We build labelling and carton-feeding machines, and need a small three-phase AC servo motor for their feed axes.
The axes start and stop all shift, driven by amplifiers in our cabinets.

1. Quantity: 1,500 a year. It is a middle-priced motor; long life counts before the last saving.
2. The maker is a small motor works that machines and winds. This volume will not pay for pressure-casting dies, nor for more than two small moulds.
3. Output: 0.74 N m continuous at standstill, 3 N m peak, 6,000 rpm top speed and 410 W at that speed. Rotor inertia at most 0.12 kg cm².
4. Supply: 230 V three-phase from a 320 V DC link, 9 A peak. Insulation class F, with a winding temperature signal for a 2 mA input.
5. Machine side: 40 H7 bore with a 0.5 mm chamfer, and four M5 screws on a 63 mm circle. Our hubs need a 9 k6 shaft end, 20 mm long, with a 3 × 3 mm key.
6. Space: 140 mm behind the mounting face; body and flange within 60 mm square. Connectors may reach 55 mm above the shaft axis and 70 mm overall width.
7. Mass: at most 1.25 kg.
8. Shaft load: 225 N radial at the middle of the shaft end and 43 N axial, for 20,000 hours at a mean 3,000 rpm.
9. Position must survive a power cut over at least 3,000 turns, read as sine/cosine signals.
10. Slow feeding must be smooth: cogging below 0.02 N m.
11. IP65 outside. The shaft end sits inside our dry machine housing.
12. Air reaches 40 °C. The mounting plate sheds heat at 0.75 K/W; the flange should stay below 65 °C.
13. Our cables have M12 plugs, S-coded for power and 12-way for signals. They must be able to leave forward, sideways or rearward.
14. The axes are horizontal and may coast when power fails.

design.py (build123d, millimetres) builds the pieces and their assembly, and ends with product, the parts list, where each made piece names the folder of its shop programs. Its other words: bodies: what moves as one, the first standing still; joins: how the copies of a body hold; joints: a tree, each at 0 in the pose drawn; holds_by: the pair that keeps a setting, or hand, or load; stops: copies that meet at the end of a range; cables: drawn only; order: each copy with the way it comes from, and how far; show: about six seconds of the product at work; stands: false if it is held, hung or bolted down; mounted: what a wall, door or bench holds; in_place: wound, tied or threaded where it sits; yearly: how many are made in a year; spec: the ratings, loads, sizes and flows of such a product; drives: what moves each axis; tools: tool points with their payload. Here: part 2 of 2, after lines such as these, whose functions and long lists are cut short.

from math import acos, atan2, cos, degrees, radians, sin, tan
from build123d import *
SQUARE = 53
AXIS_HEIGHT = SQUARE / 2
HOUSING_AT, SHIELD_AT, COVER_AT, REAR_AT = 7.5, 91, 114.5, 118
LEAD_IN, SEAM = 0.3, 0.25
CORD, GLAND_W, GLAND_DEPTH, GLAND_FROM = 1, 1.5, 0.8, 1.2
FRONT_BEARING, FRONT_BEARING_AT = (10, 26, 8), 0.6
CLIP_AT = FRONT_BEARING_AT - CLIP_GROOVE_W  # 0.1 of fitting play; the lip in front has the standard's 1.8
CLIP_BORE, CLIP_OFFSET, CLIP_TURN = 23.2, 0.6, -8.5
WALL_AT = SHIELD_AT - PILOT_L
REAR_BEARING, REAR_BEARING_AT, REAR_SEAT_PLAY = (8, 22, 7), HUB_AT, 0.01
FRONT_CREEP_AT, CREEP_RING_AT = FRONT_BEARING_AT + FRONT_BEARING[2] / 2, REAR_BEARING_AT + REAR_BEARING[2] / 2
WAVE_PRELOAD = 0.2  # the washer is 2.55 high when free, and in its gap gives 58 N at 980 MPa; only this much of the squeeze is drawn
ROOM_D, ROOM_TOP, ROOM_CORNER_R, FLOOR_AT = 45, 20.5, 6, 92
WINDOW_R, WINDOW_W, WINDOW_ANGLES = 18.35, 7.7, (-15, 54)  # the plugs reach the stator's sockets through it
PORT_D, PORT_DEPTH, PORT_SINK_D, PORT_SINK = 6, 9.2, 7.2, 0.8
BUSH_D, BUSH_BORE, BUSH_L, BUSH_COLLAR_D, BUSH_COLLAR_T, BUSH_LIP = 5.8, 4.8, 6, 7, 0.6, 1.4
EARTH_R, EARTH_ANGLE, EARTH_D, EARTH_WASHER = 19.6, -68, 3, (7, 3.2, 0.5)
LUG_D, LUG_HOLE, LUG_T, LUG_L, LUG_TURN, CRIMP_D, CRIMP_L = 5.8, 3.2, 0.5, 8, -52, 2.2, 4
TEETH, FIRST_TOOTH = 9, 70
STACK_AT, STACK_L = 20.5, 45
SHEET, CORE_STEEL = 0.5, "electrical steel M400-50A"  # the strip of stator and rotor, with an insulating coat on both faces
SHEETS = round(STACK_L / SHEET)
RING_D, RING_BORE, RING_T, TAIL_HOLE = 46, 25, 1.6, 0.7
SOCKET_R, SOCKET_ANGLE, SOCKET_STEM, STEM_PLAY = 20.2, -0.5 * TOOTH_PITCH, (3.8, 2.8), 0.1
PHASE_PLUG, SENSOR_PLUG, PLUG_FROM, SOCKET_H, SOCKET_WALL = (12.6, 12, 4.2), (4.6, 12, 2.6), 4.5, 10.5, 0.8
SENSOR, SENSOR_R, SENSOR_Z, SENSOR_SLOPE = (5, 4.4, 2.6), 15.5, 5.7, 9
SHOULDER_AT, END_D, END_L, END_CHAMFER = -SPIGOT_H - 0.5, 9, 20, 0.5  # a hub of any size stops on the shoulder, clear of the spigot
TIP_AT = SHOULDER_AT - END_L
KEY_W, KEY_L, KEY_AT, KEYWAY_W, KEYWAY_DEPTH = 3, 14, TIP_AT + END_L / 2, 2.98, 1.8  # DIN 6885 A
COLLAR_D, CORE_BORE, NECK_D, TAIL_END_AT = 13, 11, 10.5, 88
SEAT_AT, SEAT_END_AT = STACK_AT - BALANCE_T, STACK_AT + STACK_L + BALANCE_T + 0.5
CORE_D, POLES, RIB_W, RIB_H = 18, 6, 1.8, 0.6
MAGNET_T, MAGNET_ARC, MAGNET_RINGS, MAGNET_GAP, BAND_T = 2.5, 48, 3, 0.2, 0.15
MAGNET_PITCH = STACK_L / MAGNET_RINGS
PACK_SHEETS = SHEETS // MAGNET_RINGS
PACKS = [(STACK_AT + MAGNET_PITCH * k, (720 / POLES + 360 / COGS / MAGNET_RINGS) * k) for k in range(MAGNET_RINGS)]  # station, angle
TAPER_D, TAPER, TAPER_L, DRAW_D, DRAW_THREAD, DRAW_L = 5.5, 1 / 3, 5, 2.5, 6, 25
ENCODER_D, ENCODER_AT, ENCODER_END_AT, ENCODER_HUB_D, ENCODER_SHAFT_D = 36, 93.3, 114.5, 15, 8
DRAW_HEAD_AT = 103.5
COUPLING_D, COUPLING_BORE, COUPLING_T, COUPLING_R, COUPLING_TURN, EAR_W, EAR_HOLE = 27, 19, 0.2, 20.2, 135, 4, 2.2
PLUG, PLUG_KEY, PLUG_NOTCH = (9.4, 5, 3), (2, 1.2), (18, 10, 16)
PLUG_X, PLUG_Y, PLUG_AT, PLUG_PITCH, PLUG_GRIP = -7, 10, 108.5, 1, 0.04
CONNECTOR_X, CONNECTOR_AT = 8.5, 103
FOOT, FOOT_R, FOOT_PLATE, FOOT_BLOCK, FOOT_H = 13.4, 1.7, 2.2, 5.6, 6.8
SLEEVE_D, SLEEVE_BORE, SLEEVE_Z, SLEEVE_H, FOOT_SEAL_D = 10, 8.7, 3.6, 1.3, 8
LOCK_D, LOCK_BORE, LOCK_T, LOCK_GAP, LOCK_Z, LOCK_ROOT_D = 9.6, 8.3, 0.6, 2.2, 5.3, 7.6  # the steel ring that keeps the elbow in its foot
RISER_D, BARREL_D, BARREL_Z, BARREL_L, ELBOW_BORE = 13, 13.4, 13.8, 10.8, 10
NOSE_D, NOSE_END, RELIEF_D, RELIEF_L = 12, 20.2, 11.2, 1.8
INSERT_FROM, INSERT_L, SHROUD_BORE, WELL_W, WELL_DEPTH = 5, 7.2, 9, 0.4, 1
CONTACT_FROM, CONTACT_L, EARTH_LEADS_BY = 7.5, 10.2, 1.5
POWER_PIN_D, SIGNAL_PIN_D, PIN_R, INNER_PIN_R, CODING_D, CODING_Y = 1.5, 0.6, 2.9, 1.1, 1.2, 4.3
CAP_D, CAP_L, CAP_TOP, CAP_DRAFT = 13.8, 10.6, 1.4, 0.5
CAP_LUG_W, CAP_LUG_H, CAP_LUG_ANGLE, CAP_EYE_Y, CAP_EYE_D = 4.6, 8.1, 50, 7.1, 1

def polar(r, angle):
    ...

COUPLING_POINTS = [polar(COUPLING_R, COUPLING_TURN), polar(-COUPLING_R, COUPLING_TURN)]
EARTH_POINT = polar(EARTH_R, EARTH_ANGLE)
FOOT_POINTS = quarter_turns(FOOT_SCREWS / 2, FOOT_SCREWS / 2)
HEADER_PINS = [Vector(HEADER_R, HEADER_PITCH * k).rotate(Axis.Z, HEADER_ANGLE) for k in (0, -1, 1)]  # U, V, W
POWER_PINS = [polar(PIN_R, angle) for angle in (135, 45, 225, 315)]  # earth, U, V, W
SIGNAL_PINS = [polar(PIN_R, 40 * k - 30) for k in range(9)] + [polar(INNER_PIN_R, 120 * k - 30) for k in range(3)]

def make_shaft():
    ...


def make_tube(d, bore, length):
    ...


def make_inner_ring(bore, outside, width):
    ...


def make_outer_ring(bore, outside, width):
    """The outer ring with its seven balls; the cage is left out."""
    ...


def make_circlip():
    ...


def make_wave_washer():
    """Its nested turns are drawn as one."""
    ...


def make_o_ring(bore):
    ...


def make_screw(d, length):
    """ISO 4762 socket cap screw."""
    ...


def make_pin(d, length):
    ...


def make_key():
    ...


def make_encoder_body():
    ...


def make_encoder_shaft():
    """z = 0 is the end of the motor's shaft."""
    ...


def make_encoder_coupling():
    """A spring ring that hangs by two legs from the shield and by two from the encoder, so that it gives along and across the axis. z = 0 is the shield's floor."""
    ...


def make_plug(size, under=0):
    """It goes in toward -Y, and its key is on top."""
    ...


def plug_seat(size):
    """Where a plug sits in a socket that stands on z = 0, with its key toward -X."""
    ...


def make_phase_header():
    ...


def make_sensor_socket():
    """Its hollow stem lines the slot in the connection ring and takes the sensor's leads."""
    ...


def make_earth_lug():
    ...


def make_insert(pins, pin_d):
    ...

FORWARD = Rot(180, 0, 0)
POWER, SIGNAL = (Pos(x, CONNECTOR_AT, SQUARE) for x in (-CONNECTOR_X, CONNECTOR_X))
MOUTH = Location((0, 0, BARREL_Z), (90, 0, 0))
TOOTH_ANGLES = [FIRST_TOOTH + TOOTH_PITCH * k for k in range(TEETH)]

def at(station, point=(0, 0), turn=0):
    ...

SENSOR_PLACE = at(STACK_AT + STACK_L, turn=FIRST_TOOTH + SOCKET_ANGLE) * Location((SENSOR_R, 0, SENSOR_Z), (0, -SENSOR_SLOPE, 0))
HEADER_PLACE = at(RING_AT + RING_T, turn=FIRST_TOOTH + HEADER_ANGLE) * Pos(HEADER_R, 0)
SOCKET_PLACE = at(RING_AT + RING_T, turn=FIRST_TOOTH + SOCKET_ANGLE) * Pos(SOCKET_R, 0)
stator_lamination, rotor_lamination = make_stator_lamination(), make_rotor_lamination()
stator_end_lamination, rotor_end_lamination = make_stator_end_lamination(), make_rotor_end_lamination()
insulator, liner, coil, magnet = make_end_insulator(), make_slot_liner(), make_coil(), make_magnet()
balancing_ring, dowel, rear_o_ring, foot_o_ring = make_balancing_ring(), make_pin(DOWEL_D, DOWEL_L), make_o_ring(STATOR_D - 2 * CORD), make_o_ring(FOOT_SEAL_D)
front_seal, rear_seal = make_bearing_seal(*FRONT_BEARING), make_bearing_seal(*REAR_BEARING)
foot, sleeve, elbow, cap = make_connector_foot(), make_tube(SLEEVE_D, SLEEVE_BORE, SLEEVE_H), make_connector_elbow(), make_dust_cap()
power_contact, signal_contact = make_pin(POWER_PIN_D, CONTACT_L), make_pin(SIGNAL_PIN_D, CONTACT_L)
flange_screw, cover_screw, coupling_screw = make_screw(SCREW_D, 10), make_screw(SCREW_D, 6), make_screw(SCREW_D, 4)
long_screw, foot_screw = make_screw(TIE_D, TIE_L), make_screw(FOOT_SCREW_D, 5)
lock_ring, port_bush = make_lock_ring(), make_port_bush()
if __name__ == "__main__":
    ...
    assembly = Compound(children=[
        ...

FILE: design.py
        SOCKET_PLACE * make_sensor_socket(),  # Sensor socket-1
        SOCKET_PLACE * plug_seat(SENSOR_PLUG) * make_plug(SENSOR_PLUG),  # Sensor plug-1
        HEADER_PLACE * make_phase_header(),  # Phase header-1
        HEADER_PLACE * plug_seat(PHASE_PLUG) * make_plug(PHASE_PLUG),  # Phase plug-1
        at(WALL_AT, EARTH_POINT, LUG_TURN) * make_earth_lug(),  # Earth lug-1
        at(WALL_AT - LUG_T, EARTH_POINT) * FORWARD * make_tube(*EARTH_WASHER),  # Earth washer-1
        at(WALL_AT - LUG_T - EARTH_WASHER[2], EARTH_POINT) * FORWARD * make_screw(EARTH_D, 6),  # Earth screw-1
        *[place * Pos(0, 0, -PORT_SINK) * port_bush for place in (POWER, SIGNAL)],  # Port bush

        at(0) * make_shaft(),  # Shaft-1
        at(KEY_AT, (KEYWAY_DEPTH - END_D / 2, 0)) * Rot(0, -90, 0) * make_key(),  # Key-1
        *[at(s + SHEET * k, turn=a) * rotor_lamination for s, a in PACKS for k in range(PACK_SHEETS - 1)],  # Rotor lamination
        *[at(s + MAGNET_PITCH - SHEET, turn=a) * rotor_end_lamination for s, a in PACKS],  # Rotor end lamination
        *[at(s) * balancing_ring for s in (SEAT_AT, STACK_AT + STACK_L)],  # Balancing ring
        *[at(s + MAGNET_GAP / 2, turn=a + 360 / POLES * p) * magnet for s, a in PACKS for p in range(POLES)],  # Rotor magnet
        at(STACK_AT) * make_tube(CORE_D + 2 * (MAGNET_T + BAND_T), CORE_D + 2 * MAGNET_T, STACK_L),  # Rotor band-1

        at(FRONT_BEARING_AT) * make_outer_ring(*FRONT_BEARING),  # Front bearing outer-1
        at(FRONT_BEARING_AT) * make_inner_ring(*FRONT_BEARING),  # Front bearing inner-1
        *[at(FRONT_BEARING_AT + FRONT_BEARING[2] * f) * front_seal for f in (0.02, 0.88)],  # Front bearing seal
        at(CLIP_AT, turn=CLIP_TURN) * make_circlip(),  # Circlip-1
        at(FRONT_CREEP_AT) * make_o_ring(FRONT_BEARING[1]),  # Front bearing O-ring-1
        at(REAR_BEARING_AT) * make_outer_ring(*REAR_BEARING),  # Rear bearing outer-1
        at(REAR_BEARING_AT) * make_inner_ring(*REAR_BEARING),  # Rear bearing inner-1
        *[at(REAR_BEARING_AT + REAR_BEARING[2] * f) * rear_seal for f in (0.04, 0.86)],  # Rear bearing seal
        at(REAR_BEARING_AT + REAR_BEARING[2] - WAVE_PRELOAD) * make_wave_washer(),  # Wave washer-1
        at(CREEP_RING_AT) * make_o_ring(REAR_BEARING[1]),  # Bearing O-ring-1

        at(ENCODER_AT) * make_encoder_body(),  # Encoder body-1
        at(TAIL_END_AT) * make_encoder_shaft(),  # Encoder shaft-1
        at(FLOOR_AT, turn=COUPLING_TURN) * make_encoder_coupling(),  # Encoder coupling-1
        at(PLUG_AT, (PLUG_X, PLUG_Y)) * make_plug(PLUG),  # Encoder plug-1
        at(DRAW_HEAD_AT) * make_screw(DRAW_D, DRAW_L),  # Encoder screw-1
        *[at(FLOOR_AT + COUPLING_T, p) * coupling_screw for p in COUPLING_POINTS],  # Coupling screw

        *[place * foot for place in (POWER * Rot(0, 0, 180), SIGNAL)],  # Connector foot
        *[place * Pos(0, 0, GLAND_DEPTH / 2) * foot_o_ring for place in (POWER, SIGNAL)],  # Foot O-ring
        *[place * Pos(*p, FOOT_PLATE) * foot_screw for place in (POWER, SIGNAL) for p in FOOT_POINTS],  # Foot screw
        *[place * Pos(0, 0, SLEEVE_Z) * sleeve for place in (POWER, SIGNAL)],  # Friction sleeve
        *[place * Pos(0, 0, LOCK_Z) * lock_ring for place in (POWER, SIGNAL)],  # Lock ring
        *[place * elbow for place in (POWER, SIGNAL)],  # Connector elbow
        POWER * MOUTH * Pos(0, 0, INSERT_FROM) * make_insert(POWER_PINS, POWER_PIN_D),  # Power insert-1
        SIGNAL * MOUTH * Pos(0, 0, INSERT_FROM) * make_insert(SIGNAL_PINS, SIGNAL_PIN_D),  # Signal insert-1
        POWER * MOUTH * Pos(*POWER_PINS[0], CONTACT_FROM) * make_pin(POWER_PIN_D, CONTACT_L + EARTH_LEADS_BY),  # Earth contact-1
        *[POWER * MOUTH * Pos(*p, CONTACT_FROM) * power_contact for p in POWER_PINS[1:]],  # Power contact
        *[SIGNAL * MOUTH * Pos(*p, CONTACT_FROM) * signal_contact for p in SIGNAL_PINS],  # Signal contact
        *[place * MOUTH * Pos(0, 0, NOSE_END + CAP_TOP) * Rot(0, 180, 0) * cap for place in (POWER, SIGNAL)],  # Dust cap
    ])


def copies(name, count, first=1):
    return [f"{name}-{k}" for k in range(first, first + count)]


def made(folder, material, finish, **more):
    return {"folder": folder, "material": material, "finish": finish, **more}


def bought(name, material, finish, grams, **more):
    return {"bought": name, "material": material, "finish": finish, "grams": grams, **more}


def put(names, way, travel):
    return {"put": [names] if isinstance(names, str) else names, "from": way, "travel": travel}


def outward(angle):
    x, y = polar(1, angle)
    return [-x, 0, y]


FRONT, REAR, ABOVE = [0, -1, 0], [0, 1, 0], [0, 0, 1]
STACKS = [[*copies("Stator lamination", SHEETS - 1, 1 + (SHEETS - 1) * k), f"Stator end lamination-{k + 1}"] for k in range(TEETH)]
CORE_PACKS = [[*copies("Rotor lamination", PACK_SHEETS - 1, 1 + (PACK_SHEETS - 1) * k), f"Rotor end lamination-{k + 1}"] for k in range(MAGNET_RINGS)]
CORE = [sheet for pack in CORE_PACKS for sheet in pack]
MAGNETS = copies("Rotor magnet", POLES * MAGNET_RINGS)
CONTACTS = {"Power": ["Earth contact-1", *copies("Power contact", len(POWER_PINS) - 1)], "Signal": copies("Signal contact", len(SIGNAL_PINS))}


def stacked_in_die(name, sheets):
    """Each step is a stroke of the press; the pack leaves the die, and is handled, as one part."""
    return {"group": name, "steps": [{"put": sheets[-1:]}, *[put(sheet, FRONT, 2) for sheet in sheets[-2::-1]]]}


def wound_tooth(k):
    """Insulate and wind one tooth; the liners' creased flaps are held open for winding, and closed over the coil after it."""
    return {"group": f"tooth {k + 1}", "steps": [
        stacked_in_die(f"tooth pack {k + 1}", STACKS[k]), {"put": [f"@tooth pack {k + 1}"]},
        put(f"End insulator-{2 * k + 1}", FRONT, 5), put(f"End insulator-{2 * k + 2}", REAR, 5),
        put(f"Slot liner-{2 * k + 1}", outward(TOOTH_ANGLES[k] - 90), 10), put(f"Slot liner-{2 * k + 2}", outward(TOOTH_ANGLES[k] + 90), 10),
        {"put": [f"Stator coil-{k + 1}"], "in_place": "wound"}]}


def tooth_joins(k):
    """Class F resin round the winding, solder at its ends."""
    stack, winding = STACKS[k], f"Stator coil-{k + 1}"
    return [[stack[0], "Housing-1", "glue"],  # the housing is shrunk and bonded onto the whole length of all nine stacks
            [f"End insulator-{2 * k + 1}", stack[0], "glue"], [f"End insulator-{2 * k + 2}", stack[-1], "glue"],
            *[[winding, f"{piece}-{2 * k + n}", "glue"] for piece in ("End insulator", "Slot liner") for n in (1, 2)],
            [winding, "Connection ring-1", "solder"]]


def wired_elbow(k, kind):
    """The contacts are crimped to loose leads, whose other ends are drawn out through the neck as the insert goes in."""
    return {"group": f"{kind} elbow", "steps": [
        {"put": [f"Connector elbow-{k}"]}, put(f"Lock ring-{k}", [0, 0, -1], 6),
        {"group": f"{kind} contacts", "steps": [{"put": [f"{kind} insert-1"]}, put(CONTACTS[kind], REAR, 20)]},
        put(f"@{kind} contacts", FRONT, 20)]}


# Leads with ETFE insulation; the sensor's own two have a second sheath. Their way round the encoder
# leaves 25 or more between port and plug, so that a plug can be drawn out of the window and held in the open shield
POWER_LEAD_D, SIGNAL_LEAD_D, SENSOR_LEAD_D = 1.2, 0.6, 0.8
LOOM_R, LOOM_PITCH, POWER_BEND, SIGNAL_BEND, SENSOR_LOOM_R, SENSOR_LOOM_AT = 20, 1.4, 4.2, 2.4, 19.4, 96.5


def via(place, point, way, body="stator"):
    """A point of a lead and its direction there, both given in the frame place."""
    start = (place * Pos(*point)).position
    return [body, list(start), list(((place * Pos(*point) * Pos(*way)).position - start).normalized())]


def round_axis(r, angle, station, way):
    """A point of a lead about the motor's axis; way is outward, round and rearward."""
    return via(at(station, turn=angle), (r, 0, 0), way)


def to_contact(place, body, dx, dy, pin):
    """Up through a connector's foot, dx and dy off its middle, and round the elbow to a contact."""
    return [via(place, (dx, dy, -BUSH_L / 2), ABOVE), via(place, (dx, dy, FOOT_H), ABOVE, body),
            *[via(place * MOUTH, (*pin, z), (0, 0, 1), body) for z in (INSERT_FROM, CONTACT_FROM)]]


def power_loom(r, angle, outer, rear, pin):
    """From the window along the encoder, round it in one of four lanes, and up through the power port."""
    lane, dx, dy = LOOM_R + outer * LOOM_PITCH / 2, -outer * LOOM_PITCH / 2, rear * LOOM_PITCH / 2
    station, leaves = CONNECTOR_AT + dy, degrees(acos((CONNECTOR_X - dx + POWER_BEND) / (lane + POWER_BEND)))
    return [round_axis(r, angle, FLOOR_AT, (0, 0, 1)), round_axis(lane, angle, station - POWER_BEND, (0, 0, 1)),
            round_axis(lane, angle + degrees(POWER_BEND / lane), station, (0, 1, 0)), round_axis(lane, leaves, station, (0, 1, 0)),
            via(POWER, (dx, dy, polar(lane + POWER_BEND, leaves)[1] - SQUARE / 2), ABOVE), *to_contact(POWER, "power connector", dx, dy, POWER_PINS[pin])]


def phase_lead(k, colour, outer, rear, pin):
    way = HEADER_PINS[k].rotate(Axis.Z, FIRST_TOOTH)
    return {"d": POWER_LEAD_D, "finish": f"{colour} plastic", "through": power_loom(way.length, degrees(atan2(way.Y, way.X)), outer, rear, pin)}


def earth_lead():
    depth, angle = (CRIMP_D + LUG_T) / 2, WINDOW_ANGLES[0]
    lug = via(at(WALL_AT, EARTH_POINT, LUG_TURN), (0, LUG_L, -depth), (0, 1, 0))
    return {"d": POWER_LEAD_D, "finish": "green plastic", "through": [
        lug, round_axis(LOOM_R, angle - degrees(POWER_BEND / LOOM_R), WALL_AT - depth, (0, 1, 0)),
        round_axis(LOOM_R, angle, WALL_AT - depth + POWER_BEND, (0, 0, 1)), *power_loom(LOOM_R, angle, 1, 1, 0)]}


def sensor_tail(side):
    """From inside the sensor's sleeves into the stem of its socket."""
    y = side * PLUG_PITCH / 2
    return {"d": SENSOR_LEAD_D, "finish": "white plastic", "through": [
        via(SENSOR_PLACE, (SENSOR[0] / 2, y, 0), (1, 0, 0.2)), via(SOCKET_PLACE, (0, y, -RING_T / 2), (0, 0, 1)), via(SOCKET_PLACE, (0, y, RING_T), (0, 0, 1))]}


def sensor_lead(side, pin):
    """From the sensor's plug over the encoder, ahead of the power leads, and up through the signal port."""
    off, dy = side * PLUG_PITCH / 2, -0.8
    angle, station = FIRST_TOOTH + SOCKET_ANGLE + degrees(off / SOCKET_R), SENSOR_LOOM_AT - off
    low = ROOM_TOP - SIGNAL_BEND - SQUARE / 2
    return {"d": SIGNAL_LEAD_D, "finish": "white plastic", "through": [
        round_axis(SOCKET_R, angle, FLOOR_AT, (0, 0, 1)), round_axis(SOCKET_R, angle, station - SIGNAL_BEND, (0, 0, 1)),
        round_axis(SOCKET_R, angle + degrees(SIGNAL_BEND / SOCKET_R), station, (0, 1, 0)), round_axis(SENSOR_LOOM_R, 90, station, (0, 1, 0)),
        via(SIGNAL, (off - SIGNAL_BEND, station - CONNECTOR_AT, low + LEAD_IN), (1, 0, -0.2)), via(SIGNAL, (off, dy - SIGNAL_BEND, low), REAR),
        via(SIGNAL, (off, dy, low + SIGNAL_BEND), ABOVE), *to_contact(SIGNAL, "signal connector", off, dy, SIGNAL_PINS[pin])]}


def encoder_lead(k, colour, pin):
    across = (k - 3.5) * PLUG_PITCH
    dx, dy = -0.4 * across, 0.2 + 0.7 * (k % 2)
    plug = via(at(PLUG_AT, (PLUG_X, PLUG_Y)), (across, PLUG[1] / 2, 0), (0, 1, 0))
    port = via(SIGNAL, (dx, dy, -BUSH_L - LEAD_IN), ABOVE)
    return {"d": SIGNAL_LEAD_D, "finish": f"{colour} plastic", "through": [plug, port, *to_contact(SIGNAL, "signal connector", dx, dy, SIGNAL_PINS[pin])]}


BLACK = "#2b2927 paint"
ENCODER = "multi-turn sin/cos encoder 36 mm, 128 periods, 4096 turns, 7-12 V 60 mA, taper shaft and spring coupling"
FRONT_UNIT, REAR_UNIT = "sealed ball bearing 6000-2RS C3 10x26x8", "sealed ball bearing 608-2RS C3 8x22x7"
SWIVEL = "swivel flange with friction sleeve for M12 angled receptacle"

product = {
    "name": "AC servo motor 0.74 N m with multi-turn encoder",
    "yearly": 1500,
    "pieces": {
        "Housing": made("housing", "aluminium 6063-T6", BLACK),
        "Front flange": made("front_flange", "aluminium 6061-T6", "aluminium"),
        "Rear shield": made("rear_shield", "aluminium 6063-T6", BLACK),
        "Rear cover": made("rear_cover", "aluminium 6061-T6", BLACK),
        "Shaft": made("shaft", "steel C45", "steel"),
        "Stator lamination": made("stator_lamination", CORE_STEEL, "steel"),
        "Stator end lamination": made("stator_end_lamination", CORE_STEEL, "steel"),
        "Rotor lamination": made("rotor_lamination", CORE_STEEL, "steel"),
        "Rotor end lamination": made("rotor_end_lamination", CORE_STEEL, "steel"),
        "End insulator": made("end_insulator", "PPS-GF40", "#d9cfb4 plastic"),
        "Slot liner": made("slot_liner", "PPSU", "#efe9d6 plastic", flexible=True),
        "Connection ring": made("connection_ring", "FR4", "green plastic"),
        "Balancing ring": made("balancing_ring", "brass C360", "brass"),
        "Dust cap": made("dust_cap", "LDPE", "#33302e plastic"),
        "Rating label": made("rating_label", "PET", "white plastic"),
        # Wire and tape are bought and wound here; their turns are drawn as one solid
        "Stator coil": bought("enamelled copper winding wire 0.45 mm, class H, 78 turns", "copper", "copper", 13),
        "Rotor band": bought("resin-impregnated glass banding tape 0.15 mm", "glass fibre", "#c9b97a plastic", 0.9),
        "Rotor magnet": bought("NdFeB N38SH arc magnet R11.5 x R9 x 14.8, 48 degrees, parallel field, nickel plated", "NdFeB", "nickel", 2.4),
        "Front bearing outer": bought(FRONT_UNIT, "bearing steel 100Cr6", "steel", 12.5),
        "Front bearing inner": bought(FRONT_UNIT, "bearing steel 100Cr6", "steel", 5.7),
        "Front bearing seal": bought(FRONT_UNIT, "rubber FKM", "#c8481e plastic", 0.4),
        "Rear bearing outer": bought(REAR_UNIT, "bearing steel 100Cr6", "steel", 8),
        "Rear bearing inner": bought(REAR_UNIT, "bearing steel 100Cr6", "steel", 3.5),
        "Rear bearing seal": bought(REAR_UNIT, "rubber FKM", "#c8481e plastic", 0.25),
        "Circlip": bought("internal circlip DIN 472 26x1.2", "spring steel", "#6b6660 paint", 1, flexible=True),
        "Wave washer": bought("nested wave spring washer 21.8 x 17 for a 22 mm bore, 2 turns of 0.25, 3 waves, 2.55 high when free, 55 N/mm",
                              "spring steel", "blackened steel", 0.6, flexible=True),
        "Key": bought("parallel key DIN 6885 A 3x3x14", "steel C45", "steel", 1),
        "Encoder body": bought(ENCODER, "aluminium", "#4b5560 plastic", 58),
        "Encoder shaft": bought(ENCODER, "stainless steel 304", "steel", 10),
        "Encoder coupling": bought(ENCODER, "spring steel", "steel", 0.65),
        "Encoder plug": bought("keyed 8-way crimp plug, 1 mm pitch, 50 V 1 A", "PA6", "white plastic", 0.3),
        "Temperature sensor": bought("KTY84-130 winding temperature sensor 2 mA, in two sleeves, with double-insulated leads",
                                     "polyimide", "#7a3b20 plastic", 0.07),
        "Sensor socket": bought("keyed 2-way crimp socket with insulating stem, 50 V 1 A", "PPS-GF40", "black plastic", 0.4),
        "Sensor plug": bought("keyed 2-way crimp plug, 50 V 1 A", "PPS-GF40", "black plastic", 0.2),
        "Phase header": bought("keyed, shrouded 3-way board header, 4.2 mm pitch, 600 V 12 A", "PPS-GF40", "white plastic", 1.2),
        "Phase plug": bought("keyed, latching 3-way crimp plug, 4.2 mm pitch, 600 V 12 A", "PPS-GF40", "white plastic", 1),
        "Earth lug": bought("earth ring terminal M3 DIN 46234", "copper", "tin", 0.25),
        "Port bush": bought("insulating cable bush with collar, 4.8 x 5.8 x 8", "PA6", "white plastic", 0.08),
        # Each receptacle is a kit, from foot to contacts; its inner seals and its earth spring to the shell are left out
        "Connector foot": bought(SWIVEL, "zinc", "#221f1d paint", 4),
        "Friction sleeve": bought(SWIVEL, "TPU", "black rubber", 0.1),
        "Connector elbow": bought("M12 angled rotatable receptacle shell, IP67", "zinc", BLACK, 12),
        "Lock ring": bought("snap ring 9.6 x 8.3 x 0.6 of the M12 angled receptacle", "stainless spring steel 301", "steel", 0.08, flexible=True),
        "Power insert": bought("M12 power connector insert, S-coded to IEC 61076-2-111, 3 + PE, 630 V 12 A", "PBT-GF30 V0", "orange plastic", 0.9),
        "Signal insert": bought("M12 signal connector insert, 12 ways, 30 V 1.5 A", "PBT-GF30 V0", "green plastic", 0.9),
        "Power contact": bought("crimp contact pin 1.5 mm, 630 V 12 A", "brass C360", "gold", 0.15),
        "Earth contact": bought("leading earth crimp contact pin 1.5 mm, 12 A", "brass C360", "gold", 0.2),
        "Signal contact": bought("crimp contact pin 0.6 mm, 30 V 1.5 A", "brass C360", "gold", 0.03),
        # The earth screw is dry and locked by its spring washer; all other screws are set with medium threadlocker
        "Flange screw": {"bought": "ISO4762 M2x10", "finish": "steel"},
        "Shield screw": {"bought": "ISO4762 M2.5x25"},
        "Cover screw": {"bought": "ISO4762 M2x6", "finish": "blackened steel"},
        "Encoder screw": {"bought": "ISO4762 M2.5x25"},
        "Coupling screw": {"bought": "ISO4762 M2x4"},
        "Earth screw": {"bought": "ISO4762 M3x6"},
        "Earth washer": {"bought": "DIN137 M3"},
        "Foot screw": {"bought": "ISO4762 M1.6x5", "finish": "blackened steel"},
        "Dowel": {"bought": "ISO2338 2x6"},
        "Front O-ring": {"bought": "ORING 45x1", "material": "rubber FKM"},
        "Rear O-ring": {"bought": "ORING 46x1", "material": "rubber FKM"},
        "Front bearing O-ring": {"bought": "ORING 26x1", "material": "rubber FKM"},
        "Bearing O-ring": {"bought": "ORING 22x1", "material": "rubber FKM"},
        "Foot O-ring": {"bought": "ORING 8x1", "material": "rubber FKM"},
    },
    "bodies": {
        "stator": ["Housing-1"],
        "rotor": ["Shaft-1", "Key-1", *CORE, *MAGNETS, "Rotor band-1", *copies("Balancing ring", 2),
                  "Front bearing inner-1", "Rear bearing inner-1", "Encoder shaft-1", "Encoder screw-1"],
        "power connector": ["Connector elbow-1", "Lock ring-1", "Power insert-1", *CONTACTS["Power"], "Dust cap-1"],
        "signal connector": ["Connector elbow-2", "Lock ring-2", "Signal insert-1", *CONTACTS["Signal"], "Dust cap-2"],
    },
    "joins": [
        *[join for k in range(TEETH) for join in tooth_joins(k)],
        *[[a, b, "press"] for pack in (*STACKS, *CORE_PACKS) for a, b in zip(pack, pack[1:])],
        *[["Temperature sensor-1", f"Stator coil-{k}", "glue"] for k in (1, TEETH)],
        ["Sensor socket-1", "Connection ring-1", "glue"], ["Phase header-1", "Connection ring-1", "solder"],
        ["Balancing ring-1", CORE[0], "glue"], ["Balancing ring-2", CORE[-1], "glue"],
        *[[sheet, "Shaft-1", "glue"] for sheet in CORE],  # a 180 C retaining compound fills the play of bore and tab, so there is no backlash
        *[[ring, "Shaft-1", "press"] for ring in (*copies("Balancing ring", 2), "Front bearing inner-1", "Rear bearing inner-1", "Key-1")],
        *[[arc, CORE_PACKS[k // POLES][PACK_SHEETS // 2], "glue"] for k, arc in enumerate(MAGNETS)],
        *[["Rotor band-1", arc, "glue"] for arc in MAGNETS],
        *[[pin, "Housing-1", "press"] for pin in copies("Dowel", 2)],  # m6 in H7, drawn at the nominal size
        ["Front bearing outer-1", "Front flange-1", "press"],
        # The O-ring is only squeezed, and the outer ring slides in it under the wave washer
        ["Bearing O-ring-1", "Rear shield-1", "press"], ["Rear bearing outer-1", "Bearing O-ring-1", "press"],
        # Plugs, inserts and contacts latch by barbs inside the bought parts, which are drawn as plain seats
        ["Encoder plug-1", "Encoder body-1", "press"], ["Phase plug-1", "Phase header-1", "press"], ["Sensor plug-1", "Sensor socket-1", "press"],
        ["Power insert-1", "Connector elbow-1", "press"], ["Signal insert-1", "Connector elbow-2", "press"],
        *[[pin, f"{kind} insert-1", "press"] for kind, pins in CONTACTS.items() for pin in pins],
        *[[f"Dust cap-{k}", f"Connector elbow-{k}", "snap"] for k in (1, 2)],
        ["Rating label-1", "Rear shield-1", "glue"],
    ],
    "joints": [
        {"name": "shaft", "type": "hinge", "on": "stator", "moves": "rotor", "at": [0, 0, AXIS_HEIGHT], "axis": REAR},
        {"name": "power swivel", "type": "hinge", "on": "stator", "moves": "power connector", "at": list(POWER.position), "axis": [0, 0, -1],
         "range": [0, 180], "holds_by": ["Friction sleeve-1", "Connector elbow-1"]},
        {"name": "signal swivel", "type": "hinge", "on": "stator", "moves": "signal connector", "at": list(SIGNAL.position), "axis": ABOVE,
         "range": [0, 180], "holds_by": ["Friction sleeve-2", "Connector elbow-2"]},
    ],
    "stops": [{"joint": joint, "at": end, "between": [f"Connector elbow-{k}", f"Connector foot-{k}"]}
              for k, joint in ((1, "power swivel"), (2, "signal swivel")) for end in (0, 180)],
    # Direct drive: 234 turns a phase give 27 V per 1000 rpm and 0.45 N m/A; 6000 rpm at most.
    # Rated is the continuous torque at stall: 1.65 A cold, 1.8 A with the magnets at 110 C. The peak is four times that;
    # with the teeth saturating it takes 7.4 A cold and 8.4 A warm. The step skew leaves under 0.01 N m of cogging.
    "drives": [{"joint": "shaft", "by": ["Stator coil-1", "Rotor magnet-1"], "rated": 0.74, "peak": 3, "speed": 36000, "brake": False}],
    # A motor has no payload: this is the permitted radial load, 225 N at the middle of the shaft end
    "tools": [{"on": "Shaft-1", "at": [0, KEY_AT, AXIS_HEIGHT], "payload_kg": 23}],
    # Both rails come from the servo amplifier, which holds the mains fuses, the current limit and the stop circuit (safe torque off).
    # There is no brake or fan: the 42 W lost at stall, warm, leave through stacks, housing and flange.
    #   Power, 3 x 230 V, 1.8 A at stall and 9 A peak: 12 A power connector, leads U, V, W of 0.5 mm2, 12 A phase plug and header,
    #     connection ring, three coils a phase in star.
    #   Earth: leading pin of the power connector, 0.5 mm2 lead, lug with its own screw on the rear shield, and on through unpainted joint faces
    #     and screws to housing, flange, cover and connector feet.
    #   Encoder, 7 to 12 V, 60 mA: signal connector, eight leads (supply, sine, cosine and RS-485 pairs), encoder plug.
    #   Temperature sensor, 2 mA from the amplifier's sensor input, which cuts the power at 145 C: signal connector, two leads,
    #     sensor plug and socket. It has no copper on the connection ring, and reinforced insulation (3 kV test) among the coils.
    "cables": [
        phase_lead(0, "black", -1, 1, 1), phase_lead(1, "brown", 1, -1, 2), phase_lead(2, "grey", -1, -1, 3), earth_lead(),
        sensor_tail(1), sensor_tail(-1), sensor_lead(1, 0), sensor_lead(-1, 6),
        *[encoder_lead(k, colour, pin) for k, (colour, pin) in enumerate(
            [("red", 1), ("blue", 2), ("white", 9), ("brown", 3), ("pink", 10), ("black", 4), ("grey", 11), ("green", 5)])],
    ],
    "order": [
        {"put": ["Housing-1"]},
        put("Dowel-1", FRONT, 8), put("Dowel-2", REAR, 8),
        {"group": "wound stator", "steps": [
            *[step for k in range(TEETH) for step in (wound_tooth(k), put(f"@tooth {k + 1}", REAR, 70))],
            put("Temperature sensor-1", REAR, 10), put("Connection ring-1", REAR, 10), put(["Phase header-1", "Sensor socket-1"], REAR, 10)]},
        put("@wound stator", REAR, 85),  # dipped up to the sockets and cured first; the housing is at 150 C, and a jig clocks the header to the dowel
        {"group": "drive end", "steps": [
            {"put": ["Front flange-1"]}, put("Front bearing O-ring-1", FRONT, 10),
            put(["Front bearing outer-1", "Front bearing inner-1", *copies("Front bearing seal", 2)], FRONT, 15),
            put("Circlip-1", FRONT, 5), put("Front O-ring-1", REAR, 5),
            {"group": "rotor", "steps": [
                {"put": ["Shaft-1"]}, put("Balancing ring-1", REAR, 75),
                *[step for k, pack in enumerate(CORE_PACKS, 1) for step in (stacked_in_die(f"core pack {k}", pack), put(f"@core pack {k}", REAR, 75))],
                put("Balancing ring-2", REAR, 30),
                *[put(arc, outward(PACKS[k // POLES][1] + 360 / POLES * k), 10) for k, arc in enumerate(MAGNETS)],
                {"put": ["Rotor band-1"], "in_place": "wound"},
                put(["Rear bearing outer-1", "Rear bearing inner-1", *copies("Rear bearing seal", 2)], REAR, 15)]},
            put("@rotor", REAR, 40)]},  # magnetised and balanced first; the press bears on the inner ring
        put("@drive end", FRONT, 90),
        put(copies("Flange screw", 4), FRONT, 15),

        # The shield is wired on the bench, open on both sides: each elbow's leads go down its port and are then clicked into their plugs
        {"group": "shield", "steps": [
            {"put": ["Rear shield-1"]}, put(copies("Port bush", 2), ABOVE, 10), put(copies("Foot O-ring", 2), ABOVE, 5),
            *[put([f"Connector foot-{k}", f"Friction sleeve-{k}"], ABOVE, 10) for k in (1, 2)],
            put(copies("Foot screw", 8), ABOVE, 15),
            *[step for k, kind in enumerate(CONTACTS, 1) for step in (wired_elbow(k, kind), put(f"@{kind} elbow", ABOVE, 10))],
            put("Earth lug-1", FRONT, 15), put("Earth washer-1", FRONT, 15), put("Earth screw-1", FRONT, 15),
            put("Rear O-ring-1", FRONT, 15), put("Wave washer-1", FRONT, 15), put("Bearing O-ring-1", FRONT, 15)]},
        put("@shield", REAR, 20),
        put(copies("Shield screw", 4), REAR, 35),
        put("Sensor plug-1", REAR, 40), put("Phase plug-1", REAR, 40),
        put(["Encoder body-1", "Encoder shaft-1", "Encoder coupling-1"], REAR, 35),
        put("Encoder screw-1", REAR, 40), put(copies("Coupling screw", 2), REAR, 30),
        {"put": ["Encoder plug-1"], "path": [[0, 0, 3], [0, 15, 0]]},
        {"group": "cover", "steps": [{"put": ["Rear cover-1"]}, put("Rear O-ring-2", FRONT, 5)]},
        put("@cover", REAR, 10),
        put(copies("Cover screw", 4), REAR, 10),
        put("Rating label-1", [-1, 0, 0], 5), put("Key-1", [1, 0, 0], 5), put(copies("Dust cap", 2), FRONT, 15),
    ],
    "show": [
        {"move": {"shaft": -90}, "seconds": 0.6}, {"move": {"shaft": -180}, "seconds": 0.6}, {"move": {"shaft": 0}, "seconds": 0.8},
        {"move": {"shaft": 1080}, "seconds": 2.4, "steady": True},
        {"move": {"power swivel": 90, "signal swivel": 90}, "seconds": 0.9}, {"move": {"power swivel": 0, "signal swivel": 0}, "seconds": 0.9},
    ],
    "stands": False,
    "mounted": ["Front flange-1"],
    "spec": {
        "size": [SQUARE, REAR_AT - TIP_AT, SQUARE + BARREL_Z + CAP_LUG_H], "mates": [["Front flange-1", "PCD 63"]],
        "grams": 1090,
        "volts": 230, "watts": 410,  # from the amplifier, and at the shaft
        "ip": 65,  # of the enclosure; the shaft has only its bearing's seals
        "loads": [{"on": "Shaft-1", "newtons": 225, "way": [0, 0, -1], "at": [0, KEY_AT, AXIS_HEIGHT]},
                  {"on": "Shaft-1", "newtons": 43, "way": REAR, "at": [0, TIP_AT, AXIS_HEIGHT]},
                  {"joint": "shaft", "newton_metres": 3}],
    },
}
